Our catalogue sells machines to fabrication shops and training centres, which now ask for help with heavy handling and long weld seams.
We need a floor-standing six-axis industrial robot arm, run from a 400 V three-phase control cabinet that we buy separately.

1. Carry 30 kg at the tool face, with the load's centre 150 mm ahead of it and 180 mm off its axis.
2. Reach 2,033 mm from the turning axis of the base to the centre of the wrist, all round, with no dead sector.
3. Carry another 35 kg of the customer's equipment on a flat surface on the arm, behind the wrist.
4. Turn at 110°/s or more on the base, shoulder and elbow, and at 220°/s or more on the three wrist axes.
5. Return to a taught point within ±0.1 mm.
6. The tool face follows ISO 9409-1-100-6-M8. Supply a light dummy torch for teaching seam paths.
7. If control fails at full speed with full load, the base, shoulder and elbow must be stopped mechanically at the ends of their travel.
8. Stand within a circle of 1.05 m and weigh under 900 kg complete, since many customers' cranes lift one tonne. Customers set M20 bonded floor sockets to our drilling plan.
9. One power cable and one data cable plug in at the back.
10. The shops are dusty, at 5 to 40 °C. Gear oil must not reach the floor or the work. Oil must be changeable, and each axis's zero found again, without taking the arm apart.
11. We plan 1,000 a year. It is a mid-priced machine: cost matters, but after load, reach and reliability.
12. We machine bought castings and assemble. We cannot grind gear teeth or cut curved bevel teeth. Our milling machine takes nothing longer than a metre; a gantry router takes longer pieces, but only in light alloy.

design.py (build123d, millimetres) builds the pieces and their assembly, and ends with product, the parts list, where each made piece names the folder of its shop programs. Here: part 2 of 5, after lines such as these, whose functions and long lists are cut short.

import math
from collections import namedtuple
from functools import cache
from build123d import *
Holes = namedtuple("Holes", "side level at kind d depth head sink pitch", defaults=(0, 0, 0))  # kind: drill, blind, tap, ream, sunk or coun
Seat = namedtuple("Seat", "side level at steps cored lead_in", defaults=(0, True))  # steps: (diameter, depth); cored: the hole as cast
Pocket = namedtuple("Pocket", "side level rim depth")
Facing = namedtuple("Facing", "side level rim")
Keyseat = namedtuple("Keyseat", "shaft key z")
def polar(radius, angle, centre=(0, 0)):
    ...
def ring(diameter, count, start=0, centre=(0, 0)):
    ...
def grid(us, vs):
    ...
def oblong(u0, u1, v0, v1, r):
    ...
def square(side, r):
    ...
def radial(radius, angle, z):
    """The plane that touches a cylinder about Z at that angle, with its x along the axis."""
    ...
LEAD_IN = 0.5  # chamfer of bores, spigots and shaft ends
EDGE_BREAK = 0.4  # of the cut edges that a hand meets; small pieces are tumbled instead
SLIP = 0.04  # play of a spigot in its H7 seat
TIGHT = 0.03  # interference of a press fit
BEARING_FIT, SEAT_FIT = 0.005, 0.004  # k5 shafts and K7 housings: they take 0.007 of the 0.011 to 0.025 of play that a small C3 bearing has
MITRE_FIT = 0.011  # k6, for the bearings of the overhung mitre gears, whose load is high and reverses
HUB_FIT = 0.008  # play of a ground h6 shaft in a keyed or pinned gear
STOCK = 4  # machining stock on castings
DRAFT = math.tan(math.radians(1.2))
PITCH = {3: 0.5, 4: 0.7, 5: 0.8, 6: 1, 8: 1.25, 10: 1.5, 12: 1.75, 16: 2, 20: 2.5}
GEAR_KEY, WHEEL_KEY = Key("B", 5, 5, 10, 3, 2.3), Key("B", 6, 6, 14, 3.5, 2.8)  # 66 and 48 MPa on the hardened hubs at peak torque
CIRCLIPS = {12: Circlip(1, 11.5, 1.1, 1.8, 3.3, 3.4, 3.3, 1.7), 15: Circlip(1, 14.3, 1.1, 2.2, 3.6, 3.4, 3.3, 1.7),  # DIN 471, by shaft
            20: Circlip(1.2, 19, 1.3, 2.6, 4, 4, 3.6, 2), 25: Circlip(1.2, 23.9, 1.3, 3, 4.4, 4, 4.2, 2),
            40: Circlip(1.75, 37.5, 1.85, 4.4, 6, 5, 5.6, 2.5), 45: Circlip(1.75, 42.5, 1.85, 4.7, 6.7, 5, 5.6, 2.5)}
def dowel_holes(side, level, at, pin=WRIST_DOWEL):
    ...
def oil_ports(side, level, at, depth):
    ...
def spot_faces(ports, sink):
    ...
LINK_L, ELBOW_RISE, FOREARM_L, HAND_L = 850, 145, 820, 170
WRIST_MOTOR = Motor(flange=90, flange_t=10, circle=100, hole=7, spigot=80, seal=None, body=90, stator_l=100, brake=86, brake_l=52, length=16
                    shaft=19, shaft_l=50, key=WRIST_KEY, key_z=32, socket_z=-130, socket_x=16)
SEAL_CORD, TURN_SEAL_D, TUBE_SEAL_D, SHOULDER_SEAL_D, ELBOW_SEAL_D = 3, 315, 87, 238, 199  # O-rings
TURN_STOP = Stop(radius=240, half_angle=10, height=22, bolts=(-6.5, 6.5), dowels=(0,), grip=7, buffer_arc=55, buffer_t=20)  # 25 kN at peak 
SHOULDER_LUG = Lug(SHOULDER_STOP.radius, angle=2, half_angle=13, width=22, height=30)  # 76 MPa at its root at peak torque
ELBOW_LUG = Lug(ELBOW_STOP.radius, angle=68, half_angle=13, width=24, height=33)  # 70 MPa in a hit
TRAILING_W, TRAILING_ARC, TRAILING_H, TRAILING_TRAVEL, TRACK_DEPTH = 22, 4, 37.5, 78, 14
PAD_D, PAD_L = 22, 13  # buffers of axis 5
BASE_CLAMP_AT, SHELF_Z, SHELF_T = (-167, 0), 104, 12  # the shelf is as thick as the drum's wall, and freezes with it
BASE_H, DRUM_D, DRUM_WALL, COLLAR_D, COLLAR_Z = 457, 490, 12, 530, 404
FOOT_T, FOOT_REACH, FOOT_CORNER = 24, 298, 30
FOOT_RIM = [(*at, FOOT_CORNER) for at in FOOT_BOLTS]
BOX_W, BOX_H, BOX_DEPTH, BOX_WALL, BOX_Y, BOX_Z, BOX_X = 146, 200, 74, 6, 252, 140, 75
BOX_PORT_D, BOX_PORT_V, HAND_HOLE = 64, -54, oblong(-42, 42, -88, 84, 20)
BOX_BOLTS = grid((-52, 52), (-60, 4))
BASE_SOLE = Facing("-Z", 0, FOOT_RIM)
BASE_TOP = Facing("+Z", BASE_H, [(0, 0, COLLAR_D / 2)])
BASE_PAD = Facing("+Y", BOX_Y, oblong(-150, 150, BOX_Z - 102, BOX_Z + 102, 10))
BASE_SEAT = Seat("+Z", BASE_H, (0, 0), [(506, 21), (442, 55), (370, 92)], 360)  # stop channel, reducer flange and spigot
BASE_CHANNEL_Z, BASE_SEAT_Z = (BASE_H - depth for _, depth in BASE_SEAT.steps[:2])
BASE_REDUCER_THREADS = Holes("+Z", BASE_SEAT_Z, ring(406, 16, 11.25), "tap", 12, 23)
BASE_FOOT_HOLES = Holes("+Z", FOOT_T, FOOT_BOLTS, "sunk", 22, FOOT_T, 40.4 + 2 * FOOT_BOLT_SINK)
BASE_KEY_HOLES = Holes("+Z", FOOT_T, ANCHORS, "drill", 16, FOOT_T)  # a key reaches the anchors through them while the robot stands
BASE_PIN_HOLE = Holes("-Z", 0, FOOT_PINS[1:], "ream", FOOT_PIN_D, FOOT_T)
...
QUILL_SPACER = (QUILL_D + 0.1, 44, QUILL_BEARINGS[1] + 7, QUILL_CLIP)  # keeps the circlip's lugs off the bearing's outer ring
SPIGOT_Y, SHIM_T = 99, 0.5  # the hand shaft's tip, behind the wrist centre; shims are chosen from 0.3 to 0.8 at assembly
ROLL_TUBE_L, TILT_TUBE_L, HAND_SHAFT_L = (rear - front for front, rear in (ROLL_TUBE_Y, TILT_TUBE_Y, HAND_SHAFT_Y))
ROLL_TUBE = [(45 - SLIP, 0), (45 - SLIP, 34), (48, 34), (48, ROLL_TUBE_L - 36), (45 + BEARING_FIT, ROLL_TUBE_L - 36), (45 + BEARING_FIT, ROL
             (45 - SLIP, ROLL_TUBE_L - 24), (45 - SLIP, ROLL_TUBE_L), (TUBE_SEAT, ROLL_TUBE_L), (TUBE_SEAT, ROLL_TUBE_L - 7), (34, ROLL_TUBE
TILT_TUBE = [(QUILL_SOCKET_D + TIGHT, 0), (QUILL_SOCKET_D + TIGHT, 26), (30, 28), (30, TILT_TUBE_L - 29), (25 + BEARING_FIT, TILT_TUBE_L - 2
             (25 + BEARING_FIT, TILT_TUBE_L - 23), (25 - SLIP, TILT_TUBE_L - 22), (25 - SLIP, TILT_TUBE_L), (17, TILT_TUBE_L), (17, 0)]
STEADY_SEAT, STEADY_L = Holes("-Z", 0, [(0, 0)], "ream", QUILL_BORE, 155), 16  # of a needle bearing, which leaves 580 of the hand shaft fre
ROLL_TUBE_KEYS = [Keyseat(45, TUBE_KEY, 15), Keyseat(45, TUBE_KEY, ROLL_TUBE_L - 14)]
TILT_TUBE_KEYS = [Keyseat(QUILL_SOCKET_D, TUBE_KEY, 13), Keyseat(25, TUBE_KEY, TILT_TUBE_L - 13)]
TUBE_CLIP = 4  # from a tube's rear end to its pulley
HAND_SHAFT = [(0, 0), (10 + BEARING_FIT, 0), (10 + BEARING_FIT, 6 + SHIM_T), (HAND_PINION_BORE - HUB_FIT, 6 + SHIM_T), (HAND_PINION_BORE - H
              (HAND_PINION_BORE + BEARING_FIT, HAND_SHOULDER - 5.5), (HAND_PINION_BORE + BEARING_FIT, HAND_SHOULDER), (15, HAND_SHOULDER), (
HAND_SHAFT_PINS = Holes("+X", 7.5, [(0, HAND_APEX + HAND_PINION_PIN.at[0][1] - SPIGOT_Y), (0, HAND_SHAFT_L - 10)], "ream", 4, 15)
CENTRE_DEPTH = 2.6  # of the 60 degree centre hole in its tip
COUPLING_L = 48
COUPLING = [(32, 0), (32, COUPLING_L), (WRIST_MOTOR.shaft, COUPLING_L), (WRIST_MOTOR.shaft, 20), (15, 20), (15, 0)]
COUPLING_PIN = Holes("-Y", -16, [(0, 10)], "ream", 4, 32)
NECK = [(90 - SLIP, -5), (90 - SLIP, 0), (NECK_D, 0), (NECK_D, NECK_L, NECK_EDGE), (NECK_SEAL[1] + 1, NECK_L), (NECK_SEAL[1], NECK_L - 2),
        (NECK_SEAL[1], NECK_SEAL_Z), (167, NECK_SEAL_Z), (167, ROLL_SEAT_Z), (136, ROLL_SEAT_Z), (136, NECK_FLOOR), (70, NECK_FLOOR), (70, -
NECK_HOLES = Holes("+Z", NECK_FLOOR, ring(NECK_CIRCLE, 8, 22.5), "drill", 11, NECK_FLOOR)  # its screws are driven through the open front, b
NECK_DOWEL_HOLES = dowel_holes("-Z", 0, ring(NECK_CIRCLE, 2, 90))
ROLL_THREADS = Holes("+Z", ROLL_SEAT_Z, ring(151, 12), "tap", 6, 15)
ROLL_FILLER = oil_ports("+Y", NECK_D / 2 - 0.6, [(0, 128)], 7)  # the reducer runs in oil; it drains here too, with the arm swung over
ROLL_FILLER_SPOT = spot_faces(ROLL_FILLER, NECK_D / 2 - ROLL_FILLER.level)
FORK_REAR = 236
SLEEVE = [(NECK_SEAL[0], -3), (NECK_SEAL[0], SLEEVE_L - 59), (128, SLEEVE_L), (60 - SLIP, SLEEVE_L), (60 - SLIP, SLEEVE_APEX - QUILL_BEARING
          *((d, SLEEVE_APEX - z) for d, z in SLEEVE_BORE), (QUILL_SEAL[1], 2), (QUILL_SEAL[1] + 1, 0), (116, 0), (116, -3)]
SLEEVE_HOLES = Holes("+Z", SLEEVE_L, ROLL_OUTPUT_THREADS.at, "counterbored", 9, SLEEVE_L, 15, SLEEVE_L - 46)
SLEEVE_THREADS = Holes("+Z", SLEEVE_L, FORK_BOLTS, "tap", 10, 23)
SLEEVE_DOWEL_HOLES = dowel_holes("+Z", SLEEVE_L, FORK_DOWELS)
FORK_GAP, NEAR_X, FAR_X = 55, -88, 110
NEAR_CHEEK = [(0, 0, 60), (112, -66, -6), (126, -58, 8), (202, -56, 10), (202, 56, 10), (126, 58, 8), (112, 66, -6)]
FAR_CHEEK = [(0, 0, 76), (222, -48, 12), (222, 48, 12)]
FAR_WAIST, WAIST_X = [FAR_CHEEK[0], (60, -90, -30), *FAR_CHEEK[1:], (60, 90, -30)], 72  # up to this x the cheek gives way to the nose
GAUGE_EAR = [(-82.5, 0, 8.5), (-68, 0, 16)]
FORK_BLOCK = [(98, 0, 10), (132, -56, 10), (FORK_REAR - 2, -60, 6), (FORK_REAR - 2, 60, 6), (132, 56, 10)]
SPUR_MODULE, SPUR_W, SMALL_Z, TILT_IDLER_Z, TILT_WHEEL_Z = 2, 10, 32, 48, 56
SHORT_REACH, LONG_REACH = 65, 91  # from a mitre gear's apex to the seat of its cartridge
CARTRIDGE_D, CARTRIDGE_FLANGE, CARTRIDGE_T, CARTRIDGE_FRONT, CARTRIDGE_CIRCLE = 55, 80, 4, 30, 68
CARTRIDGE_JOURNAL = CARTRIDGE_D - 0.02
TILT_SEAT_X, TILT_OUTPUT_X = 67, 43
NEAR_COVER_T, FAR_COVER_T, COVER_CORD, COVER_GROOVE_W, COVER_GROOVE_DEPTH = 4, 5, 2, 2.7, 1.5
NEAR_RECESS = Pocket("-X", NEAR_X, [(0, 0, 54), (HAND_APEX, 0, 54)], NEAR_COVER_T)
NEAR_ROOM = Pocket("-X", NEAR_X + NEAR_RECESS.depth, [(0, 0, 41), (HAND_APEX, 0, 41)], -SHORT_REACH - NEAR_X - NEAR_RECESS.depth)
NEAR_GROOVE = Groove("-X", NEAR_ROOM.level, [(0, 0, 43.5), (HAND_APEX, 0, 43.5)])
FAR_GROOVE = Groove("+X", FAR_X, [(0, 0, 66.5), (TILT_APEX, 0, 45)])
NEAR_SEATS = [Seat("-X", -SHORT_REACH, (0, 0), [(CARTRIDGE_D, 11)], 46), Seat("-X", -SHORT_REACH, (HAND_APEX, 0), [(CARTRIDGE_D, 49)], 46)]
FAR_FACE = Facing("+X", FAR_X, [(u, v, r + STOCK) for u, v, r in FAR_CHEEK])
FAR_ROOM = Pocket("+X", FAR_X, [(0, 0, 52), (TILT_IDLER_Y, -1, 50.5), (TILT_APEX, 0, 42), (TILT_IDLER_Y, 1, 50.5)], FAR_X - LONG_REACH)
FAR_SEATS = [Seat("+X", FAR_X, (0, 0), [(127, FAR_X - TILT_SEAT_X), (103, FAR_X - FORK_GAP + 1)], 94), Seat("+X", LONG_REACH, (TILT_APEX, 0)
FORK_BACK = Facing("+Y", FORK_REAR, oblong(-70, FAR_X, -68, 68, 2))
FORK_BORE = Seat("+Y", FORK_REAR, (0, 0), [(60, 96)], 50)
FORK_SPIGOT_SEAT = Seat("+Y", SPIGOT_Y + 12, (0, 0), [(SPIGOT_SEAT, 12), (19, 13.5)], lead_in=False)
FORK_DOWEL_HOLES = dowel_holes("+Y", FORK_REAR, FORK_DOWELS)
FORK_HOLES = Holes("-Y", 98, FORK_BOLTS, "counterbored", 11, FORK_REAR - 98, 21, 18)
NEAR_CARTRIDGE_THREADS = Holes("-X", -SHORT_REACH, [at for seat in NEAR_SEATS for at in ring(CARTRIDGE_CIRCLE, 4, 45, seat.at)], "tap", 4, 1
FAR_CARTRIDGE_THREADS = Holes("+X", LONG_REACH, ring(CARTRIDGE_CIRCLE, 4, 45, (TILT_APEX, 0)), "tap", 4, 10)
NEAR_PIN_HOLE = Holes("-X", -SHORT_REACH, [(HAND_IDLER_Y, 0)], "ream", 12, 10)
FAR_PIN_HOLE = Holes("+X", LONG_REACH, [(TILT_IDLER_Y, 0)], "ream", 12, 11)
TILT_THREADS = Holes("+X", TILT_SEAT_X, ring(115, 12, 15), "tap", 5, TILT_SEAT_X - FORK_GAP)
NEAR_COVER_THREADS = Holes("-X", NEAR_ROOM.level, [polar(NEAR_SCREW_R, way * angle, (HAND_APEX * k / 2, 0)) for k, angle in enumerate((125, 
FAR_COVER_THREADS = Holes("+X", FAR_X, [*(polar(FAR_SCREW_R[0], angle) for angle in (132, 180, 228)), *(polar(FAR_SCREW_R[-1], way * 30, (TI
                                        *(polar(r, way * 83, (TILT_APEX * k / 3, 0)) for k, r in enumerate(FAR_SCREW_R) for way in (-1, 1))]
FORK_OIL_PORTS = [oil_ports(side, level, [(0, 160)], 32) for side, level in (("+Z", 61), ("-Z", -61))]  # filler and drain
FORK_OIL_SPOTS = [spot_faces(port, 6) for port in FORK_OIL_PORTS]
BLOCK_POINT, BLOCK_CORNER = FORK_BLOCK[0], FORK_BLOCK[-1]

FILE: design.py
BLOCK_SLANT = math.degrees(math.atan2(BLOCK_CORNER[1], BLOCK_CORNER[0] - BLOCK_POINT[0]))
TILT_PAD_SEATS = [Holes(Plane((0, BLOCK_POINT[0], 0), (way, 0, 0), (0, *polar(1, way * (90 + BLOCK_SLANT)))), BLOCK_POINT[2], [(0, 53)], "blind", PAD_D, 7) for way in (1, -1)]
NOSE_RELIEFS = [[Pocket(side, level, oblong(*span, 68, 100, 7), 10) for span in ((-65, -45), (45, 65))] for side, level in (("+Z", 63), ("-Z", -63))]
CARTRIDGE_BOLTS = ring(CARTRIDGE_CIRCLE, 4, 45)
SPUR_HUB = 1  # land between a spur gear and its bearing
IDLER_HUB_D, IDLER_HUB_Z, IDLER_TEETH_Z, IDLER_BEARING_Z, IDLER_BEARING_W = 36, 2, CARTRIDGE_T + SPUR_HUB, 5.5, 8  # z = 0 is the pin's seat
IDLER_PIN = [(0, -10), (12 + TIGHT, -10), (12 + TIGHT, 0), (16, 0), (16, IDLER_BEARING_Z), (12 + BEARING_FIT, IDLER_BEARING_Z), (12 + BEARING_FIT, 17), (0, 17)]
CARTRIDGE_SEAL_D, CARTRIDGE_CORD, CARTRIDGE_GROOVE = 52, 1.5, (52.6, 59, 61)  # an O-ring round each short cartridge; its groove's diameter, from, to
WHEEL_BORE, WHEEL_HUB = 20, 5
WHEEL_KEYSEAT = Keyseat(WHEEL_BORE, WHEEL_KEY, LONG_REACH + 7.5)


def cartridge_profile(reach):
    """A shim under the flange sets the mitre gear's depth in mesh."""
    seat, end = reach + SHIM_T, reach + CARTRIDGE_T
    return [(CARTRIDGE_D - 1.6, CARTRIDGE_FRONT), (CARTRIDGE_JOURNAL, CARTRIDGE_FRONT + 3), (CARTRIDGE_JOURNAL, seat), (CARTRIDGE_FLANGE, seat), (CARTRIDGE_FLANGE, end),
            (CARTRIDGE_SEAT, end), (CARTRIDGE_SEAT, end - 9), (27, end - 9), (27, CARTRIDGE_FRONT + 9), (CARTRIDGE_SEAT, CARTRIDGE_FRONT + 9), (CARTRIDGE_SEAT, CARTRIDGE_FRONT)]


def cartridge_holes(reach):
    return Holes("+Z", reach + CARTRIDGE_T, CARTRIDGE_BOLTS, "sunk", 4.5, CARTRIDGE_T - SHIM_T, 9)


def mitre_shaft_profile(reach):
    step = reach + CARTRIDGE_T
    return [(0, MITRE_FRONT), *MITRE_CONE, (20, MITRE_BACK), (20, CARTRIDGE_FRONT), (15 + MITRE_FIT, CARTRIDGE_FRONT), (15 + MITRE_FIT, step - 1),
            (15 - HUB_FIT, step), (15 - HUB_FIT, reach + 18), (0, reach + 18)]


def spur_key(reach):
    return Keyseat(15, GEAR_KEY, reach + CARTRIDGE_T + 5.5)


def spur_end(reach):
    return reach + CARTRIDGE_T + SPUR_HUB + SPUR_W


def spur_profile(teeth, bore_d=15, hub=SPUR_HUB):
    return [(bore_d + 9, 0), (bore_d + 9, hub), (SPUR_MODULE * (teeth + 2), hub), (SPUR_MODULE * (teeth + 2), hub + SPUR_W), (bore_d, hub + SPUR_W), (bore_d, 0)]


def idler_profile(teeth):
    """The bearing's outer ring lies between a lip and a bore circlip."""
    tip, top, lip = SPUR_MODULE * (teeth + 2), IDLER_TEETH_Z + SPUR_W, IDLER_BEARING_Z + IDLER_BEARING_W
    return [(IDLER_HUB_D, IDLER_HUB_Z), (IDLER_HUB_D, IDLER_TEETH_Z), (tip, IDLER_TEETH_Z), (tip, top), (24, top), (24, lip), (IDLER_SEAT, lip), (IDLER_SEAT, IDLER_HUB_Z)]


# ======== Axis 5 and 6 reducers ========
# One frame size, and z = 0 is the output face
WRIST_CASE = [(84.6, -4), (84.6, -24), (78.6, -24), (78.6, -50), (86 - SLIP, -50), (86 - SLIP, -34), (126, -34), (126, -24), (103 - SLIP, -24), (103 - SLIP, -4)]
WRIST_CARRIER = [(0, 0), (0, -18), (30.4, -18), (30.4, -24), (26.4, -24), (26.4, -47), (32, -47), (32, -50), (78, -50), (78, -23.5), (84 - SLIP, -23.5), (84 - SLIP, 0)]
WRIST_CASE_HOLES = Holes("+Z", -24, TILT_THREADS.at, "drill", 5.5, 10)
WRIST_CARRIER_HOLES = Holes("-Z", -50, ring(60, 6, 30), "counterbored", 8.5, 50, 14, 12)
WRIST_CARRIER_THREADS = Holes("+Z", 0, ring(46, 6), "tap", 8, 12)
WRIST_CARRIER_DOWEL_HOLES = dowel_holes("+Z", 0, ring(70, 2))
TILT_UNIT_RATIO, HAND_RATIO, ROLL_RATIO = 51, 81, 100

# ======== Tilting housing, nose and flange ========
TILT_HALF, TILT_R, TILT_SIDE_R, NOSE_AT, NOSE_D = 53, 72, 64, 94, 138
TILT_FRONT = Facing("-Y", -NOSE_AT, oblong(-TILT_HALF, TILT_HALF, -TILT_R, TILT_R, 2))
# On the near side the support bearing runs in the oil, and a lip seal outside it closes the gear room on the cartridge's ground journal
TILT_SEAL, SUPPORT_BEARING = (CARTRIDGE_D, 75, 8), (CARTRIDGE_D, 72, 9)
TILT_NEAR_SEAT = Seat("-X", -TILT_HALF, (0, 0), [(TILT_SEAL[1], 8.5), (SUPPORT_BEARING[1] - TIGHT, 18), (66, 24)], 56)  # P7 stays tight through 40 K of warming
TILT_FAR_SEAT = Seat("+X", TILT_HALF, (0, 0), [(106, 7), (84, TILT_HALF - TILT_OUTPUT_X)])
TILT_NOSE_SEAT = Seat("-Y", -NOSE_AT, (0, 0), [(91, NOSE_AT - LONG_REACH), (CARTRIDGE_D, 82)], 46)
TILT_OUTPUT_THREADS = Holes("+X", TILT_OUTPUT_X, WRIST_CARRIER_HOLES.at, "tap", 8, 14)
TILT_OUTPUT_DOWEL_HOLES = dowel_holes("+X", TILT_OUTPUT_X, WRIST_CARRIER_DOWEL_HOLES.at)
TILT_CARTRIDGE_THREADS = Holes("-Y", -LONG_REACH, ring(CARTRIDGE_CIRCLE, 4, 45 + HALF_TOOTH), "tap", 4, 10)
TILT_NOSE_THREADS = Holes("-Y", -NOSE_AT, ring(104, 6, 30), "tap", 6, 13)
TILT_NOSE_DOWEL_HOLES = dowel_holes("-Y", -NOSE_AT, ring(104, 2, 60))
TILT_FILLER = oil_ports("+Y", TILT_R - 5, [(0, 0)], 18)  # it drains too, with the flange turned up
TILT_FILLER_SPOT = spot_faces(TILT_FILLER, 5)
HAND_SEAT_Z, NOSE_L, HAND_OUTPUT = 22, 46, 150
NOSE_SEAL, NOSE_SEAL_Z = (112, 128, 7), 37.5
NOSE = [(91 - SLIP, -2.5), (91 - SLIP, 0), (NOSE_D, 0), (NOSE_D, 10), (NOSE_D - 4, NOSE_L - EDGE_BREAK), (NOSE_D - 4 - 2 * EDGE_BREAK, NOSE_L),
        (NOSE_SEAL[1] + 0.8, NOSE_L), (NOSE_SEAL[1], NOSE_L - 1.5), (NOSE_SEAL[1], NOSE_SEAL_Z), (126.2, NOSE_SEAL_Z), (126.2, HAND_SEAT_Z), (86, HAND_SEAT_Z), (86, -2.5)]
NOSE_DOWEL_HOLES = dowel_holes("-Z", 0, TILT_NOSE_DOWEL_HOLES.at)
NOSE_HOLES = Holes("+Z", HAND_SEAT_Z, TILT_NOSE_THREADS.at, "counterbored", 6.6, HAND_SEAT_Z, 11, 8)
NOSE_THREADS = Holes("+Z", HAND_SEAT_Z, TILT_THREADS.at, "tap", 5, 12)
FLANGE_T = HAND_L - HAND_OUTPUT
# ISO 9409-1-100-6-M8: z = 0 is the face that takes the tool
FLANGE = [(NOSE_SEAL[0] - 2, -38), (NOSE_SEAL[0], -35), (NOSE_SEAL[0], -29), (125, -29), (125, 0), (63, 0), (63, -6), (26, -6), (26, -FLANGE_T), (84, -FLANGE_T),
          (84, -23), (105, -23), (105, -38)]
FLANGE_DOWEL_HOLES = dowel_holes("-Z", -FLANGE_T, WRIST_CARRIER_DOWEL_HOLES.at)
FLANGE_THREADS = Holes("+Z", 0, ring(100, 6), "tap", 8, 15)
FLANGE_PIN_HOLE = Holes("+Z", 0, [(0, 50)], "ream", 8, 10)
FLANGE_HOLES = Holes("+Z", -6, WRIST_CARRIER_THREADS.at, "counterbored", 9, FLANGE_T - 6, 14, 8)

# ======== Tool ========
ADAPTER_T, TOOL_DISC_T = 12, 10
ADAPTER = [(63 - SLIP, -5), (63 - SLIP, 0), (154, 0), (154, ADAPTER_T), (40, ADAPTER_T), (40, -5)]
TOOL_DISC = [(0, -4), (40 - SLIP, -4), (40 - SLIP, 0), (155, 0), (155, TOOL_DISC_T), (0, TOOL_DISC_T)]
ADAPTER_HOLES = Holes("+Z", ADAPTER_T, FLANGE_THREADS.at, "sunk", 9, ADAPTER_T, 18)
ADAPTER_PIN_HOLE = Holes("+Z", ADAPTER_T, FLANGE_PIN_HOLE.at, "ream", 8, ADAPTER_T)
TOOL_DISC_THREADS = Holes("-Z", 0, ring(144, 4, 45), "tap", 4, 6)
ADAPTER_RIM_HOLES = Holes("+Z", ADAPTER_T, TOOL_DISC_THREADS.at, "drill", 4.5, ADAPTER_T)
TOOL_HEAD, TOOL_HEAD_T = oblong(-26, 88, 46, 84, 2), 22
UPRIGHT = [(-24, -16, 2), (34, -16, 2), (42, 40, -6), *TOOL_HEAD[1:]]  # hollow corners of 6 for the cutter
CROSSPIECE = [(-52, -16, 2), (52, -16, 2), (52, 16, 2), (42, 24, -6), *UPRIGHT[2:], (-32, 24, -6), (-52, 16, 2)]
BRACKET_LAYERS = [(CROSSPIECE, 8), (UPRIGHT, 15), (TOOL_HEAD, TOOL_HEAD_T)]
BRACKET_BAYS = [Pocket("+Z", 15, oblong(-18, 28, low, 46, 6), depth) for low, depth in ((-26, 7), (18, 15.5))]  # they leave two ribs of the upright
TOOL_DISC_HOLES = Holes("-Z", 0, [(-16, 58), (16, 58)], "sunk", 6.6, TOOL_DISC_T, 13.5)
BRACKET_THREADS = Holes("-Z", 0, TOOL_DISC_HOLES.at, "tap", 6, 9)
POST_X, POST_L, TORCH_D = 33, 37, 20
POST_FOOT_D, POST_HEAD_D, POST_FOOT_PIN, POST_HEAD_PIN = 14, 12, -14, POST_L + 7  # both spigots are pressed in and pinned
BRACKET_POST_HOLE = Holes("+Y", 84, [(POST_X, TOOL_HEAD_T / 2)], "ream", POST_FOOT_D, 29)
BRACKET_PIN_HOLE = Holes("+Z", TOOL_HEAD_T, [(POST_X, BRACKET_POST_HOLE.level + POST_FOOT_PIN)], "ream", 4, TOOL_HEAD_T)
TORCH_POST = [(0, -28), (POST_FOOT_D + TIGHT, -28), (POST_FOOT_D + TIGHT, 0), (18, 0), (18, POST_L), (POST_HEAD_D + TIGHT, POST_L), (POST_HEAD_D + TIGHT, POST_L + 12), (0, POST_L + 12)]
POST_PIN_HOLES = [Holes(side, d / 2, [(0, z)], "ream", 4, d + 0.5) for side, d, z in (("+Y", POST_FOOT_D, POST_FOOT_PIN), ("+X", POST_HEAD_D, POST_HEAD_PIN))]
TORCH_HOLDER = [(0, -30), (TORCH_D - 6, -30), (TORCH_D, -27), (TORCH_D, 14), (13.9, 14), (13.9, 34), (0, 34)]
HOLDER_POST_HOLE = Holes("-Y", -TORCH_D / 2, [(0, 0)], "ream", POST_HEAD_D, 13)
HOLDER_PIN_HOLE = Holes("+X", TORCH_D / 2, [(POST_HEAD_PIN - POST_L - TORCH_D / 2, 0)], "ream", 4, TORCH_D)
TORCH_WALL, TORCH_STRAIGHT, TORCH_BEND, TORCH_BEND_R, TORCH_TIP = 3, 158, 15, 80, 136
TORCH_NOZZLE = [(6, -10), (13.9, -10), (13.9, 0), (16, 0), (14, 22), (6, 22)]

# ======== Connector boxes ========
BOX_RIM = oblong(-BOX_W / 2, BOX_W / 2, -BOX_H / 2, BOX_H / 2, 8)
LID_SCREWS = grid((-63, 63), (-90, 90))
BOARD_W, BOARD_H, BOARD_T, BOARD_V, BOARD_POST = 104, 76, 1.6, 50, 10
BOARD_HOLES = grid((-47, 47), (-33, 25))
BOX_SOLE, BOX_TOP = Facing("-Z", 0, BOX_RIM), Facing("+Z", BOX_DEPTH, BOX_RIM)
BOX_PORT = Seat("-Z", 0, (0, BOX_PORT_V), [(BOX_PORT_D, BOX_WALL + 3)])
BOX_FLOOR = 8
BOX_HOLES = Holes("-Z", 0, BOX_BOLTS, "drill", 6.6, BOX_FLOOR)
BOX_LID_THREADS = Holes("+Z", BOX_DEPTH, LID_SCREWS, "tap", 5, 10)
BOX_BOARD_THREADS = Holes("-Z", 0, [(u, BOARD_V + v) for u, v in BOARD_HOLES], "tap", 3, BOX_FLOOR)
INLET_V, INLET_RIM = BOX_PORT_V, oblong(-41, 41, -24, 24, 3)
INLET_THREADS = Holes("-Z", 0, grid((-50, 50), (-16, 16)), "tap", 5, 8)
INLET_SCREWS = [(u, INLET_V + v) for u, v in INLET_THREADS.at]
LUG_T, LOCK_WASHER_T, LID_EARTH_AT = 0.8, 0.7, (0, 40)  # each earth lead's ring terminal lies on a toothed washer
DATA_SOCKET_AT, DATA_SOCKET_D = (-42, -40), 20

# ======== Mastering cartridges ========
# A dial gauge screws into the cartridge in place of its cap. The reamed bore guides the gauge's sprung stylus to within 1 or 2 of the next link, where it drops
# into a 90 degree notch at the axis's reference angle. Axis 4 has a pit in the neck and one in the sleeve, and axis 6 has one in the nose and one in the
# flange, which a two-point gauge lines up.
# The offsets of these places are measured once, at calibration
GAUGE_D, GAUGE_L, GAUGE_EDGE, GAUGE_GAP, NOTCH_DEPTH, NOTCH_L = 10, 20, 0.4, 1, 2, 5
GAUGE = [(0, -GAUGE_L), (GAUGE_D - 2 * GAUGE_EDGE, -GAUGE_L), (GAUGE_D + TIGHT, GAUGE_EDGE - GAUGE_L), (GAUGE_D + TIGHT, 0), (0, 0)]
GAUGE_THREAD, GAUGE_GUIDE = Holes("+Z", 0, [(0, 0)], "tap", 5, 9.2), Holes("+Z", 0, [(0, 0)], "ream", 3, GAUGE_L)
GAUGE_X, TURN_GAUGE_ANGLE = -120, 55
SHOULDER_GAUGE_GAP = 2  # the reducer's flange passes this one's tip on its way in


def gauge_pit(side, level, at):
    return Holes(side, level, [at], "blind", 4, 1)


TURN_GAUGE = Holes("+Z", SKIRT_T, [polar(259, TURN_GAUGE_ANGLE)], "ream", GAUGE_D, SKIRT_T)
SHOULDER_GAUGE = Holes("+Y", SHOULDER[0] + SHOULDER_D / 2 + 2, [(GAUGE_X, SHOULDER[1])], "ream", GAUGE_D, 18)  # from outside the drum's draft
ELBOW_GAUGE = Holes(Plane((0, 0, LINK_L), (1, 0, 0), (0, *polar(1, ELBOW_LUG.angle))), ELBOW_LUG.radius + ELBOW_LUG.width / 2, [(GAUGE_X, 0)], "ream", GAUGE_D, ELBOW_LUG.width)
TILT_GAUGE = Holes("+X", WAIST_X, [GAUGE_EAR[0][:2]], "ream", GAUGE_D, WAIST_X - FORK_GAP)
TURN_NOTCH = Plane((*TURN_GAUGE.at[0], BASE_H), polar(1, TURN_GAUGE_ANGLE))  # a notch runs along its plane's x
SHOULDER_NOTCH = Plane((GAUGE_X, SHOULDER_LUG.radius + SHOULDER_LUG.width / 2 - 0.5, 0), (1, 0, 0), (0, 1, 0))  # on the link arm's lug
ELBOW_NOTCH = radial(99, 180 - ELBOW_LUG.angle, OUTPUT_X - GAUGE_X)  # on the reducer's case, which turns with the forearm
TILT_NOTCH = Plane((TILT_HALF, *TILT_GAUGE.at[0]), (0, 1, 0), (1, 0, 0))
NECK_PIT, SLEEVE_PIT = gauge_pit("+X", NECK_D / 2, (0, 129)), gauge_pit("+X", 72.6, (0, 62))  # on the sleeve's cone, which the lip of the neck's seal clears on its way in
NOSE_PIT, FLANGE_PIT = gauge_pit("-Y", -NOSE_D / 2, (0, 6)), gauge_pit("-Y", -62.5, (0, -22))


# ======== Modelling ========
def face(side, level, at=(0, 0)):
    """The plane of a face, with its z pointing out of the metal. A slanted face has a plane for its side."""
    if isinstance(side, Plane):
        return Plane(side.from_local_coords((*at, level)), side.x_dir, side.z_dir)
    way = 1 if side[0] == "+" else -1
    u, v = at
    if side[1] == "X":
        return Plane((level, u, v), (0, way, 0), (way, 0, 0))
    if side[1] == "Y":
        return Plane((u, level, v), (-way, 0, 0), (0, way, 0))
    return Plane((u, v, level), (1, 0, 0), (0, 0, way))


def section(axis, level):
    """The plane in which rims are drawn."""
    return face({"X": "+X", "Y": "-Y", "Z": "+Z"}[axis], level)


def tangents(rim, grow=0):
    """The straight stretches of a rim, each from one circle to the next."""
    lines = []
    for (u0, v0, r0), (u1, v1, r1) in zip(rim, rim[1:] + rim[:1]):
        out = math.degrees(math.atan2(v1 - v0, u1 - u0) - math.acos((r0 - r1) / math.hypot(u1 - u0, v1 - v0)))
        lines.append((polar(r0 + grow, out, (u0, v0)), polar(r1 + grow, out, (u1, v1))))
    return lines


def outline(rim, grow=0):
    if len(rim) == 1:
        return Face(Wire.make_circle(rim[0][2] + grow, Plane((*rim[0][:2], 0))))
    lines, edges = tangents(rim, grow), []
    for (start, end), (following, _) in zip(lines, lines[1:] + lines[:1]):
        edges += [Edge.make_line(start, end), Edge.make_tangent_arc(end, Vector(end) - Vector(start), following)]
    return Face(Wire(edges))


def prism(axis, rim, start, end, grow=0):
    return Solid.extrude(section(axis, start) * outline(rim, grow), getattr(Axis, axis).direction * (end - start))


def drafted(axis, rim, levels, parting, true_at, grow=0, slope=DRAFT):
    """A prism through the levels that is widest at the parting and has the rim's size at true_at."""
    wider = [grow + slope * (abs(true_at - parting) - abs(level - parting)) for level in levels]
    return Solid.make_loft([(section(axis, level) * outline(rim, more)).outer_wire() for level, more in zip(levels, wider)], ruled=True)


def softened(solid, axis, radius, ends=(0, -1)):
    """The solid with the edges of its end faces rounded."""
    faces = solid.faces().sort_by(getattr(Axis, axis))
    return solid.fillet(radius, [edge for end in ends for edge in faces[end].edges()])


def round_body(axis, profile, at=(0, 0)):
    plane = face("+" + axis, 0, at)
    corners = [plane.from_local_coords((d / 2, 0, z)) for d, z, *_ in profile]
    half = Face(Wire.make_polygon(corners))
    for corner, (_, _, *radius) in zip(corners, profile):
        if radius:
            half = half.fillet_2d(radius[0], [half.vertices().sort_by_distance(corner)[0]])
    return Solid.revolve(half, 360, Axis(plane.origin, plane.z_dir))


def eased(profile, size=LEAD_IN):
    """A turned profile with its square outside corners chamfered."""
    points = [Vector(d / 2, z) for d, z, *_ in profile]
    sense = sum(a.cross(b).Z for a, b in zip(points, points[1:] + points[:1]))
    result = []
    for before, corner, after, (_, _, *radius) in zip(points[-1:] + points[:-1], points, points[1:] + points[:1], profile):
        come, go, ends = corner - before, after - corner, [corner]
        if not radius and corner.X > 3.9 and abs(come.X * come.Y) < 1e-9 and come.normalized().cross(go.normalized()).Z * math.copysign(1, sense) > 0.999:
            leg = min(size, 0.3 * come.length, 0.3 * go.length)
            ends = [corner - come.normalized() * leg, corner + go.normalized() * leg]
        result += [(round(2 * p.X, 4), round(p.Y, 4), *radius) for p in ends]
    return result


def turn(profile, size=LEAD_IN):
    with BuildSketch(Plane.XZ) as half:
        add(Face(Wire.make_polygon([(d / 2, z) for d, z, *_ in eased(profile, size)])))
        for d, z, radius in (corner for corner in profile if len(corner) > 2):
            fillet(half.vertices().sort_by_distance((d / 2, z))[0], radius)
    revolve(half.sketch, Axis.Z)


def tube(bore, outside, start, end):
    return [(bore, start), (outside, start), (outside, end), (bore, end)]


def cut(*solids):
    add(list(solids), mode=Mode.SUBTRACT)


def face_off(*facings):
    for side, level, rim in facings:
        cut(prism(side[1], rim, level, level + int(side[0] + "1") * 4 * STOCK, grow=STOCK))


def pocket(*pockets):
    for side, level, rim, depth in pockets:
        way = int(side[0] + "1")
        cut(prism(side[1], rim, level + way, level - way * depth))


def bore(*seats):
    """Stepped seats, with a lead-in at the mouth of each step."""
    for side, level, at, steps, _, lead_in in seats:
        edge = LEAD_IN * lead_in
        profile, top = [(0, 0.5), (steps[0][0] + 2 * edge + 1, 0.5)], 0
        for d, depth in steps:
            profile += [(d + 2 * edge, -top)] * (top > 0 and lead_in) + [(d, -top - edge), (d, -depth)]
            top = depth
        cut(face(side, level, at) * round_body("Z", profile + [(0, -top)]))


def pitch_of(holes):
    return holes.pitch or PITCH[holes.d]


def pilot(holes):
    """Diameter and depth of the drilling that goes before a tap or reamer."""
    if holes.kind == "tap":
        return round(holes.d - pitch_of(holes) + 0.01, 1), holes.depth + 2 * pitch_of(holes)
    return round(holes.d - (0.2 if holes.d <= 13 else 0.5), 1), holes.depth + 0.55


def drill(*patterns):
    for holes in patterns:
        d, depth = holes.d, holes.depth
        if holes.kind in ("tap", "ream"):
            core, deep = pilot(holes)
            ledge = [(d, -deep)] if holes.kind == "ream" and d > 13 else [(d, -depth), (core, -depth)]  # large reamers run to the drill's depth
            wall = [(d, 0.5), *ledge, (core, -deep), (0, -deep - 0.3 * core)]
        elif holes.kind == "blind":
            wall = [(d, 0.5), (d, -depth), (0, -depth - 0.3 * d)]
        elif holes.kind == "sunk":
            wall = [(holes.head + 1, 0.5), (d, (d - holes.head) / 2), (d, -depth), (0, -depth)]
        elif holes.kind == "counterbored":
            wall = [(holes.head, 0.5), (holes.head, -holes.sink), (d, -holes.sink)] + [(d, -depth), (0, -depth)] * (d > 0)
        else:
            wall = [(d, 0.5), (d, -depth), (0, -depth)]
        tool = round_body("Z", [(0, 0.5), *wall])
        cut(*(face(holes.side, holes.level, at) * tool for at in holes.at))


def keyseat_rim(seat):
    """The seat of a square-ended key runs out at the shaft's end."""
    _, key, z = seat
    if key.form == "B":
        return oblong(-key.width / 2, key.width / 2, z - key.length / 2 - 2, z + key.length / 2 + 7, 2)
    return [(0, z + way * (key.length - key.width) / 2, key.width / 2) for way in (-1, 1)]


def keyseat(*seats):
    """DIN 6885 seats on the +x side of a shaft."""
    for seat in seats:
        cut(prism("X", keyseat_rim(seat), seat.shaft / 2 - seat.key.in_shaft, seat.shaft))


def keyway(shaft, key, start, end):
    """A DIN 6885 keyway on the +x side of a bore."""
    with Locations((0, 0, start)):
        Box(shaft / 2 + key.in_hub, key.width, end - start, align=(Align.MIN, Align.CENTER, Align.MIN), mode=Mode.SUBTRACT)


def clip_groove(shaft, z):
    cut(round_body("Z", tube(CIRCLIPS[shaft].groove, shaft + 1, z, z + CIRCLIPS[shaft].width)))


def seal_groove(inside, level, way):
    """A face groove that squeezes its O-ring by a fifth."""
    cut(round_body("Z", tube(inside - 1, inside + 2 * SEAL_CORD + 1, level, level - way * 0.8 * SEAL_CORD)))


def cover_groove(*grooves):
    for side, level, rim in grooves:
        floor = level - int(side[0] + "1") * COVER_GROOVE_DEPTH
        cut(prism(side[1], rim, level, floor, COVER_GROOVE_W / 2) - prism(side[1], rim, level, floor, -COVER_GROOVE_W / 2))


def vee_notch(plane):
    ridge = [(way * NOTCH_L / 2, 0, 0.03) for way in (-1, 1)]
    cut(plane * drafted("Z", ridge, (-NOTCH_DEPTH, 1), 1, -NOTCH_DEPTH, slope=1))


def tooth_half(module, teeth, radius):
    """Half the angle that a 20 degree involute tooth takes up at that radius."""
    involute = lambda angle: math.tan(angle) - angle
    pressure = math.radians(20)
    base = module * teeth / 2 * math.cos(pressure)
    return math.degrees((math.pi / 2 - BACKLASH / module) / teeth + involute(pressure) - involute(math.acos(min(1, base / radius))))


def flank_radii(module, teeth, over=0.0, count=5):
    root = module * (teeth / 2 - 1.25)
    start, tip = max(root, module * teeth / 2 * math.cos(math.radians(20))), module * (teeth / 2 + 1) + over
    return root, [start + (tip - start) * (k / (count - 1)) ** 1.5 for k in range(count)]


def gap_outline(module, teeth):
    """One tooth gap, about +x."""
    root, radii = flank_radii(module, teeth, over=0.15 * module)
    left, right = ([polar(r, way * (180 / teeth - tooth_half(module, teeth, r))) for r in [root, *radii]] for way in (1, -1))
    floor = [left[1], left[0], right[0], right[1]] if radii[0] > root else [left[1], right[1]]
    return Wire([Edge.make_spline(left[1:]), Edge.make_line(left[-1], right[-1]), Edge.make_spline(right[1:]), *Wire.make_polygon(floor, close=False).edges()])


def spur_teeth(module, teeth, start, end):
    """Involute teeth, with a tooth on +x."""
    gap = Solid.extrude(Pos(Z=start) * Face(gap_outline(module, teeth)), (0, 0, end - start))
    cut(*(gap.rotate(Axis.Z, 360 * (k + 0.5) / teeth) for k in range(teeth)))


MITRE_BACK_CONE = Plane((0, 0, 2 * MITRE_R), (1, 0, -1), (1, 0, 1))  # the tooth has its nominal form here
MITRE_VIRTUAL_Z = MITRE_Z * math.sqrt(2)


def mitre_teeth():
    """Straight bevel teeth that run to the apex at the origin, with a gap on +x."""
    form = MITRE_BACK_CONE * gap_outline(MITRE_MODULE, MITRE_VIRTUAL_Z)
    gap = Solid.make_loft([form.scale(share, about=(0, 0, 0)) for share in (0.55, 1.05)], ruled=True)
    cut(*(gap.rotate(Axis.Z, 360 * k / MITRE_Z) for k in range(MITRE_Z)))


def arc_slot(radius, half_angle, width):
    """A slot with round ends, bent about the origin, with its middle on +y."""
    with BuildSketch() as slot:
        SlotArc(Edge.make_circle(radius, start_angle=90 - half_angle, end_angle=90 + half_angle), width)
    return slot.sketch


def sector(inside, outside, half_angle, corner=0):
    """A piece of a ring between two radii, with its middle on +y."""
    with BuildSketch() as piece:
        with BuildLine():
            inner = CenterArc((0, 0), inside, 90 - half_angle, 2 * half_angle)
            outer = CenterArc((0, 0), outside, 90 - half_angle, 2 * half_angle)
            Line(inner @ 0, outer @ 0)
            Line(inner @ 1, outer @ 1)
        make_face()
        if corner:
            fillet(piece.vertices(), corner)
    return piece.sketch


# ======== Castings: the outside, the cores, and the piece as machined ========
@cache
def base_outside():
    with BuildPart() as base:
        add(softened(drafted("Z", FOOT_RIM, (-STOCK, FOOT_T), -STOCK, FOOT_T), "Z", 6, ends=(-1,)))
        add(round_body("Z", [(0, 0), (DRUM_D + 16, 0), (DRUM_D + 16, FOOT_T), (DRUM_D, FOOT_T, 6), (DRUM_D, COLLAR_Z, 6), (COLLAR_D, COLLAR_Z, 8),
                             (COLLAR_D, BASE_H + STOCK), (0, BASE_H + STOCK)]))
        add(prism("Y", BASE_PAD.rim, 150, BOX_Y + STOCK))
    return base.part


@cache
def base_core():
    inside = DRUM_D - 2 * DRUM_WALL
    with BuildPart() as core:
        add(round_body("Z", [(0, -50), (394, -50), (400, -STOCK), (400, FOOT_T, 4), (inside, FOOT_T, 8), (inside, 335, 20), (430, 366, 10), (BASE_SEAT.cored, 366),
                             (BASE_SEAT.cored, BASE_SEAT_Z + STOCK), (434, BASE_SEAT_Z + STOCK, 4), (434, BASE_H + STOCK), (428, BASE_H + 50), (0, BASE_H + 50)]))
        cut(prism("Y", BASE_PAD.rim, BOX_Y - 28, BOX_Y))  # wall behind the boxes
        cut(prism("Z", oblong(-250, -134, -26, 56, 10), SHELF_Z, SHELF_Z + SHELF_T))  # shelf for the first clamp
        for x in (-BOX_X, BOX_X):  # hand holes, which the boxes cover
            add(Pos(x, 0, BOX_Z) * prism("Y", HAND_HOLE, 180, BOX_Y + STOCK))
    return core.part

def make_base():
    with BuildPart() as base:
        add(base_outside())
        cut(base_core())
        face_off(BASE_SOLE, BASE_TOP, BASE_PAD)
        bore(BASE_SEAT)
        extrude(Pos(Z=BASE_CHANNEL_Z) * arc_slot(TURN_STOP.radius, TRAILING_ARC + TRAILING_TRAVEL, TRAILING_W), TRACK_DEPTH, dir=(0, 0, -1), mode=Mode.SUBTRACT)
        pocket(BASE_PIN_SLOT)
        drill(BASE_REDUCER_THREADS, BASE_FOOT_HOLES, BASE_KEY_HOLES, BASE_PIN_HOLE, BASE_BOX_THREADS, BASE_DRAIN_HOLE, BASE_CLAMP_THREADS, BASE_EARTH_THREAD)
        vee_notch(TURN_NOTCH)
    return base.part


@cache
def column_outside():
    wedge = drafted("X", oblong(-SKIRT_D, SKIRT_D, -SOLE_STOCK, SKIRT_T, 1), (0, 320), 0, SKIRT_TRUE_X)
    with BuildPart() as column:
        for d, y in ((SKIRT_D, 0), (LUG_D, LUG_Y)):
            half = (prism("Z", [(0, y, d / 2)], -SKIRT_T, 2 * SKIRT_T).rotate(Axis((0, y, 0), (0, 0, 1)), 180) & wedge).solid()
            add(half.fillet(4, half.edges().filter_by(lambda edge: edge.center().X > 1 and edge.center().Z > SKIRT_T / 2)))
        mirror(about=Plane.YZ)
        add(softened(drafted("X", COLUMN_RIM, (-COLUMN_HALF, 0, COLUMN_HALF), 0, COLUMN_HALF), "X", COLUMN_EDGE))
        add(prism("Z", TURN_MOTOR_PAD.rim, 10, TURN_MOTOR_PAD.level, grow=-2))
        add(prism("X", MAST_BOSS, -MAST_W / 2, MAST_W / 2))
        cut(round_body("X", [(0, MOTOR_X + STOCK), (280, MOTOR_X + STOCK, 10), (286, COLUMN_HALF + 1), (0, COLUMN_HALF + 1)], SHOULDER))  # motor pocket
    return column.part


def column_well_print():
    return drafted("X", oblong(-80, 222, 12, 290, 6), (-124, 0, 124), 0, 124)


@cache
def column_cores():
    inner = COLUMN_HALF - COLUMN_WALL
    with BuildPart() as well:  # the hollow of the neck, open behind for the axis 1 motor
        room = [(-190, COLUMN_FLOOR + 12, 12), (110, COLUMN_FLOOR + 12, 12), (-200, 292, 12), (-345, 178, 12)]
        add(softened(prism("X", room, -inner, inner), "X", 5))
        cut(prism("X", [(*SHOULDER, SHOULDER_D / 2 - 4)], -COLUMN_HALF, COLUMN_HALF))
        cut(prism("X", [(-170, 48, 32), (-350, 195, 32)], -45, 35))  # rib along the front
        add(prism("Z", oblong(-inner + 4, inner - 4, -50, 215, 12), COLUMN_FLOOR, 260))
        cut(prism("Z", TURN_MOTOR_PAD.rim, 10, TURN_MOTOR_PAD.level, grow=-2))
        cut(prism("X", MAST_BOSS, -MAST_W / 2, MAST_W / 2))
        add(round_body("Z", [(0, -62), (COLUMN_PILOT.cored, -60), (COLUMN_PILOT.cored, COLUMN_FLOOR + 20), (0, COLUMN_FLOOR + 20)]))
    with BuildPart() as drum:  # reducer room and oil room, with a print at each end
        add(round_body("X", [(0, -185), (274, -185), (278, -COLUMN_HALF), (278, SHOULDER_SEAT_X - STOCK, 4), (228, SHOULDER_SEAT_X - STOCK), (228, -28), (270, -20, 8),
                             (270, 4, 8), (70, 4), (70, MOTOR_X + STOCK), (64, 75), (0, 75)], SHOULDER))
    return well.part, drum.part


def make_column():
    with BuildPart() as column:
        add(column_outside())
        for core in column_cores():
            cut(core)
        face_off(COLUMN_SOLE)
        pocket(TURN_MOTOR_PAD)
        bore(COLUMN_PILOT, TURN_MOTOR_SEAT, SHOULDER_SEAT, SHOULDER_MOTOR_SEAT)
        drill(COLUMN_THREADS, COLUMN_DOWEL_HOLES, TURN_STOP_THREADS, TURN_STOP_DOWEL_HOLES, TURN_MOTOR_THREADS, TURN_FILLER_SPOT, TURN_FILLER, SHOULDER_THREADS,
              SHOULDER_MOTOR_THREADS, SHOULDER_OIL_PORTS, *LIFTING_THREADS, MAST_THREADS, COLUMN_EARTH_THREAD, TURN_GAUGE, SHOULDER_GAUGE)
    return column.part


def beyond_crown(lower=0):
    """All that lies outside the link arm's arched face."""
    with BuildPart() as air:
        with BuildSketch(Plane.XZ.offset(-200)):
            with BuildLine():
                arch = Spline([(x + lower, z) for x, z in LINK_CROWN])
                Polyline(arch @ 1, (-400, LINK_CROWN[-1][1]), (-400, LINK_CROWN[0][1]), arch @ 0)
            make_face()
        extrude(amount=400, dir=(0, -1, 0))
    return air.part


@cache
def link_arm_outside():
    with BuildPart() as link:
        add(drafted("X", LINK_RIM, (LINK_X, -380), LINK_X, LINK_X))
        cut(beyond_crown())
        fillet(link.faces().filter_by(GeomType.EXTRUSION).edges(), LINK_EDGE)
        for at in LINK_ENDS:  # recess, ledge for the cap, well for the bolts and boss for the cap's post
            cut(round_body("X", [(0, -380), (RECESS_D + 7, -380), (RECESS_D, RECESS_X), (RECESS_D - 6, RECESS_X), (RECESS_D - 10, HUB_X, 2), (HUB_LAND[0] + 4, HUB_X),
                                 (HUB_LAND[0], HUB_X + 5, 2), (40, HUB_X + 5, 4), (34, BOSS_X, 1.5), (0, BOSS_X)], at))
        fillet([edge for wire in link.faces().filter_by(GeomType.EXTRUSION)[0].inner_wires() for edge in wire.edges()], 5)
        for end, lug in LINK_LUGS:
            root = Rot(Z=lug.angle - 90) * sector(lug.radius - lug.width / 2, lug.radius + lug.width / 2, lug.half_angle, 3)
            extrude(face("+X", LINK_X, end) * root, lug.height, dir=(1, 0, 0), taper=1.5)
        inner_face = link.faces().filter_by(Axis.X).sort_by(SortBy.AREA)[-1]
        fillet([edge for wire in inner_face.inner_wires() for edge in wire.edges()], 2.5)
    return link.part


@cache
def link_arm_core():
    with BuildPart() as core:
        room = [(0, 0, 154), (150, 150, -30), (112, 738, -26), (0, LINK_L, 130), (-112, 738, -26), (-150, 150, -30)]
        add(drafted("X", room, (LINK_X - LINK_FLOOR, -380), LINK_X, LINK_X, grow=-LINK_WALL))
        cut(beyond_crown(LINK_WALL + 1))
        fillet(core.faces().filter_by(GeomType.EXTRUSION).edges(), 6)
        for at in LINK_ENDS:  # hubs
            cut(prism("X", [(*at, RECESS_D / 2 + LINK_WALL + 1)], LINK_X, -400))
        for end, lug in LINK_LUGS:  # bosses that tie the lugs to hub and wall
            cut(prism("X", [(*polar(lug.radius, lug.angle, end), 36)], LINK_X, LINK_X - 24))
        for z in LINK_RIBS:
            cut(prism("X", oblong(-150, 150, z - 4, z + 4, 1), LINK_X, LINK_X - 50))
        for seat in LINK_PLUG_SEATS:
            add(round_body("X", [(0, LINK_X - 20), (seat.cored, LINK_X - 20), (seat.cored, LINK_X), (seat.cored - 4, LINK_X + 45), (0, LINK_X + 45)], seat.at))
    return core.part


def make_link_arm():
    with BuildPart() as link:
        add(link_arm_outside())
        cut(link_arm_core())
        bore(*LINK_PILOTS, *LINK_PLUG_SEATS)
        face_off(*LINK_POST_SEATS)
        cut(*(round_body("X", tube(*HUB_LAND, HUB_X - 3, HUB_LAND_X), end) for end in LINK_ENDS))
        drill(LINK_SHOULDER_HOLES, LINK_ELBOW_HOLES, LINK_POST_THREADS, LINK_CLAMP_THREADS, LINK_EARTH_THREAD, LINK_DOWEL_HOLES, ELBOW_GAUGE)
        vee_notch(SHOULDER_NOTCH)
    return link.part


@cache
def forearm_outside():
    with BuildPart() as arm:
        add(softened(drafted("X", FOREARM_RIM, (-FOREARM_HALF, 0, FOREARM_HALF), 0, FOREARM_HALF, grow=-0.5), "X", 4))
        root = round_body("Y", [(0, FOREARM_FRONT - 6), (NECK_D, FOREARM_FRONT - 6), (NECK_D, NECK_ROOT, 4), (0, NECK_ROOT + 10)], (0, ELBOW_RISE))
        add(root & drafted("X", square(STOCK - 2 * FOREARM_FRONT, 4), (-100, 0, 100), 0, NECK_D / 2))
        add(drafted("X", FOREARM_HATCH.rim, (FOREARM_HALF - 2, HATCH_X + 3), 0, HATCH_X, slope=0.1))
        add(drafted("X", oblong(*DECK_Y, FOREARM_TOP - 6, FOREARM_DECK.level + 2, 1), (-DECK_HALF, 0, DECK_HALF), 0, DECK_HALF))
    return arm.part


@cache
def forearm_core():
    inner = FOREARM_HALF - FOREARM_WALL
    with BuildPart() as core:
        add(softened(prism("X", FOREARM_ROOM, -inner, inner), "X", 6))
        cut(round_body("X", [(0, -FOREARM_HALF), (280, -FOREARM_HALF), (256, ELBOW_LAND.level, 4), (0, ELBOW_LAND.level)]))  # ring that carries the reducer
        cut(prism("Y", oblong(-100, 46, ELBOW_RISE - 46, 260, 20), WEB_Y - 20, WEB_Y))  # web that carries the shafts
        add(round_body("X", [(0, -125), (ELBOW_SEAT.cored - 4, -125), (ELBOW_SEAT.cored, -FOREARM_HALF), (ELBOW_SEAT.cored, 0), (0, 0)]))
        cut(softened(prism("Y", ROLL_MOTOR_POCKET.rim, WRIST_MOTOR_Y[4] - FOREARM_WALL, FOREARM_REAR, grow=8), "Y", 3, ends=(0,)))
        add(drafted("X", HATCH_RIM, (inner - 10, HATCH_X + 3, 125), HATCH_X + 3, inner))
        for seat in WRIST_MOTOR_SEATS:
            add(prism("Y", [(*seat.at, seat.cored / 2)], 190, FOREARM_REAR + 45))
        add(prism("Y", [(*WEB_SEAT.at, WEB_SEAT.cored / 2)], WEB_Y - 30, WEB_Y + 10))
        add(prism("Y", [(*NECK_PILOT.at, NECK_PILOT.cored / 2)], FOREARM_FRONT - 55, -300))
    return core.part


def make_forearm():
    with BuildPart() as arm:
        add(forearm_outside())
        cut(forearm_core())
        face_off(FOREARM_HATCH, FOREARM_BACK, FOREARM_NOSE, FOREARM_DECK)
        pocket(ELBOW_LAND, ROLL_MOTOR_POCKET)
        bore(ELBOW_SEAT, *WRIST_MOTOR_SEATS, WEB_SEAT, NECK_PILOT)
        drill(ELBOW_THREADS, ELBOW_STOP_THREADS, HATCH_THREADS, LANTERN_THREADS, *SLIDE_THREADS, FOREARM_NECK_THREADS, FOREARM_DOWEL_HOLES, DECK_THREADS,
              ELBOW_STOP_DOWEL_HOLES, FOREARM_CLAMP_THREADS, TAIL_THREADS, FOREARM_EARTH_THREAD, FOREARM_TOOLING_HOLES)
    return arm.part


@cache
def pedestal_outside():
    top = PEDESTAL_H + 3
    with BuildPart() as pedestal:
        add(drafted("Z", PLATFORM_RIM, (-3, PEDESTAL_T), -3, 0))
        for left, right in (*PEDESTAL_BLOCKS, PEDESTAL_RIB):
            add(drafted("Z", oblong(left, right, -PEDESTAL_L / 2, PEDESTAL_L / 2, 4), (0, top), 0, PEDESTAL_T))
        plate = pedestal.faces().filter_by(Axis.Z).sort_by(Axis.Z)[1]
        fillet([edge for wire in plate.inner_wires() for edge in wire.edges()], 3)
        for left, right in PEDESTAL_BLOCKS:  # hollows
            hollow = oblong(left + 8, right - 8, 24 - PEDESTAL_L / 2, PEDESTAL_L / 2 - 24, 12)
            cut(softened(drafted("Z", hollow, (PEDESTAL_T, top), top, top, slope=1.5 * DRAFT), "Z", 4, ends=(0,)))
    return pedestal.part


def make_pedestal():
    with BuildPart() as pedestal:
        add(pedestal_outside())
        face_off(PEDESTAL_SOLE, PEDESTAL_TOP)
        drill(PEDESTAL_HOLES, PEDESTAL_THREADS)
    return pedestal.part


def box_hollow():
    """The rim of a connector box's inside, which leaves a boss in each corner."""
    u, v = BOX_W / 2 - BOX_WALL - 6, BOX_H / 2 - BOX_WALL - 6
    su, sv = LID_SCREWS[-1]
    corner = [(u, sv - 14, 6), (su, sv, -7), (su - 14, v, 6)]
    return [(a * p, b * q, r) for a, b in ((1, 1), (-1, 1), (-1, -1), (1, -1)) for p, q, r in corner[::a * b]]


@cache
def connector_box_outside():
    top = BOX_DEPTH + 3
    with BuildPart() as box:
        add(drafted("Z", BOX_RIM, (-3, top), -3, BOX_DEPTH))
        cut(softened(drafted("Z", box_hollow(), (BOX_FLOOR, top), top, top, slope=1.3 * DRAFT), "Z", 3, ends=(0,)))
    return box.part


def make_connector_box():
    with BuildPart() as box:
        add(connector_box_outside())
        face_off(BOX_SOLE, BOX_TOP)
        bore(BOX_PORT)
        drill(BOX_HOLES, BOX_LID_THREADS, BOX_BOARD_THREADS)
    return box.part


@cache
def fork_outside():
    with BuildPart() as fork:
        add(softened(drafted("X", FORK_BLOCK, (-66, 0, WAIST_X), 0, 0), "X", 4, ends=(0,)))
        add(softened(drafted("X", NEAR_CHEEK, (NEAR_X, -FORK_GAP), 0, -FORK_GAP), "X", 5, ends=(0,)))
        add(drafted("X", FAR_WAIST, (FORK_GAP, WAIST_X), 0, FAR_X, grow=0.2))
        add(drafted("X", FAR_CHEEK, (WAIST_X, FAR_X + 3), 0, FAR_X))
        add(drafted("X", GAUGE_EAR, (FORK_GAP, WAIST_X), 0, WAIST_X))
        cut(softened(drafted("X", FAR_ROOM.rim, (LONG_REACH + 3, FAR_X + 3), FAR_X + 3, FAR_X, grow=-2.5, slope=2 * DRAFT), "X", 2, ends=(0,)))
    return fork.part


@cache
def fork_core():
    with BuildPart() as core:  # ways for the shafts
        add(prism("Y", [(0, 0, FORK_BORE.cored / 2)], HAND_APEX - 20, FORK_REAR + 45))
        add(drafted("X", [(HAND_APEX, 0, 23)], (NEAR_X - 30, 0, 70), 0, 0))
        add(drafted("X", [(TILT_APEX, 0, 23)], (-FORK_GAP, 0, FAR_X + 30), 0, 0))
    return core.part


def fork_eyes():
    return round_body("X", [(0, NEAR_X - 30), (NEAR_SEATS[0].cored - 3, NEAR_X - 30), (NEAR_SEATS[0].cored, -FORK_GAP), (FAR_SEATS[0].cored, -FORK_GAP),
                            (FAR_SEATS[0].cored, FORK_GAP), (FAR_SEATS[0].cored - 4, FAR_X + 30), (0, FAR_X + 30)])


def make_fork():
    with BuildPart() as fork:
        add(fork_outside())
        cut(fork_core(), fork_eyes())
        face_off(FAR_FACE, FORK_BACK)
        pocket(NEAR_RECESS, NEAR_ROOM, FAR_ROOM, *NOSE_RELIEFS[0], *NOSE_RELIEFS[1])
        cover_groove(NEAR_GROOVE, FAR_GROOVE)
        bore(*NEAR_SEATS, *FAR_SEATS, FORK_BORE, FORK_SPIGOT_SEAT)
        drill(FORK_HOLES, NEAR_CARTRIDGE_THREADS, FAR_CARTRIDGE_THREADS, NEAR_PIN_HOLE, FAR_PIN_HOLE, TILT_THREADS, NEAR_COVER_THREADS, FAR_COVER_THREADS,
              FORK_DOWEL_HOLES, *FORK_OIL_SPOTS, *FORK_OIL_PORTS, TILT_GAUGE, *TILT_PAD_SEATS)
    return fork.part


@cache
def tilting_housing_outside():
    with BuildPart() as housing:
        add(round_body("Y", [(0, -NOSE_AT - STOCK), (NOSE_D - 1, -NOSE_AT - STOCK), (NOSE_D - 1, -20), (100, 0), (0, 0)]))
        add(drafted("X", square(2 * NOSE_AT + STOCK, 4), (-TILT_HALF, 0, TILT_HALF), 0, TILT_HALF), mode=Mode.INTERSECT)
        with BuildSketch():
            with BuildLine():
                barrel = ThreePointArc((-TILT_HALF, TILT_SIDE_R), (0, TILT_R), (TILT_HALF, TILT_SIDE_R))
                Polyline(barrel @ 1, (TILT_HALF, 0), (-TILT_HALF, 0), barrel @ 0)
            make_face()
        revolve(axis=Axis.X)
    return housing.part


@cache
def tilting_housing_core():
    with BuildPart() as core:  # gear room
        add(round_body("X", [(0, -90), (TILT_NEAR_SEAT.cored - 3, -90), (TILT_NEAR_SEAT.cored, -30), (100, -30, 8), (100, 16, 12), (0, 16)]))
        add(prism("Y", [(0, 0, TILT_NOSE_SEAT.cored / 2)], -NOSE_AT - 40, -10))
    return core.part


def make_tilting_housing():
    with BuildPart() as housing:
        add(tilting_housing_outside())
        cut(tilting_housing_core())
        face_off(TILT_FRONT)
        bore(TILT_NEAR_SEAT, TILT_FAR_SEAT, TILT_NOSE_SEAT)
        drill(TILT_OUTPUT_THREADS, TILT_OUTPUT_DOWEL_HOLES, TILT_CARTRIDGE_THREADS, TILT_NOSE_THREADS, TILT_NOSE_DOWEL_HOLES, TILT_FILLER_SPOT, TILT_FILLER)
        vee_notch(TILT_NOTCH)
    return housing.part


# ======== Turned pieces ========
def make_elbow_bell():
    with BuildPart() as bell:
        turn(ELBOW_BELL)
        drill(BELL_HOLES, BELL_THREADS, BELL_OIL_PORTS, BELL_OIL_WAYS)
    return bell.part


def make_neck():
    with BuildPart() as neck:
        turn(NECK)
        drill(NECK_HOLES, NECK_DOWEL_HOLES, ROLL_THREADS, NECK_PIT, ROLL_FILLER_SPOT, ROLL_FILLER)
    return neck.part


def make_sleeve():
    with BuildPart() as sleeve:
        turn(SLEEVE)
        drill(SLEEVE_HOLES, SLEEVE_THREADS, SLEEVE_DOWEL_HOLES, SLEEVE_PIT)
    return sleeve.part

def make_nose():
    with BuildPart() as nose:
        turn(NOSE)
        drill(NOSE_HOLES, NOSE_THREADS, NOSE_DOWEL_HOLES, NOSE_PIT)
    return nose.part


def make_flange():
    with BuildPart() as flange:
        turn(FLANGE)
        drill(FLANGE_THREADS, FLANGE_PIN_HOLE, FLANGE_HOLES, FLANGE_DOWEL_HOLES, FLANGE_PIT)
    return flange.part


def cartridge(reach):
    with BuildPart() as sleeve:
        turn(cartridge_profile(reach))
        drill(cartridge_holes(reach))
    return sleeve.part


def make_short_cartridge():
    with BuildPart() as sleeve:
        add(cartridge(SHORT_REACH))
        cut(round_body("Z", tube(CARTRIDGE_GROOVE[0], CARTRIDGE_D + 1, *CARTRIDGE_GROOVE[1:])))
    return sleeve.part


def make_long_cartridge():
    return cartridge(LONG_REACH)


def make_roll_tube():
    with BuildPart() as shaft:
        turn(ROLL_TUBE)
        keyseat(*ROLL_TUBE_KEYS)
        clip_groove(45, ROLL_TUBE_L - TUBE_CLIP)
    return shaft.part


def make_tilt_tube():
    with BuildPart() as shaft:
        turn(TILT_TUBE)
        drill(STEADY_SEAT)
        keyseat(*TILT_TUBE_KEYS)
        clip_groove(25, TILT_TUBE_L - TUBE_CLIP)
    return shaft.part


def make_hand_shaft():
    with BuildPart() as shaft:
        turn(HAND_SHAFT)
        Cone(CENTRE_DEPTH * math.tan(math.radians(30)), 0, CENTRE_DEPTH, align=(Align.CENTER, Align.CENTER, Align.MIN), mode=Mode.SUBTRACT)
        drill(HAND_SHAFT_PINS)
    return shaft.part


def make_coupling():
    with BuildPart() as coupling:
        turn(COUPLING)
        keyway(WRIST_MOTOR.shaft, WRIST_MOTOR.key, 0, COUPLING_L)
        drill(COUPLING_PIN)
    return coupling.part


def make_idler_pin():
    with BuildPart() as pin:
        turn(IDLER_PIN)
        clip_groove(12, IDLER_BEARING_Z + IDLER_BEARING_W)
    return pin.part


def make_mastering_cartridge():
    with BuildPart() as bush:
        turn(GAUGE, GAUGE_EDGE)
        drill(GAUGE_THREAD, GAUGE_GUIDE)
    return bush.part


def make_quill_spacer():
    with BuildPart() as spacer:
        turn(tube(*QUILL_SPACER), 0.1)
    return spacer.part
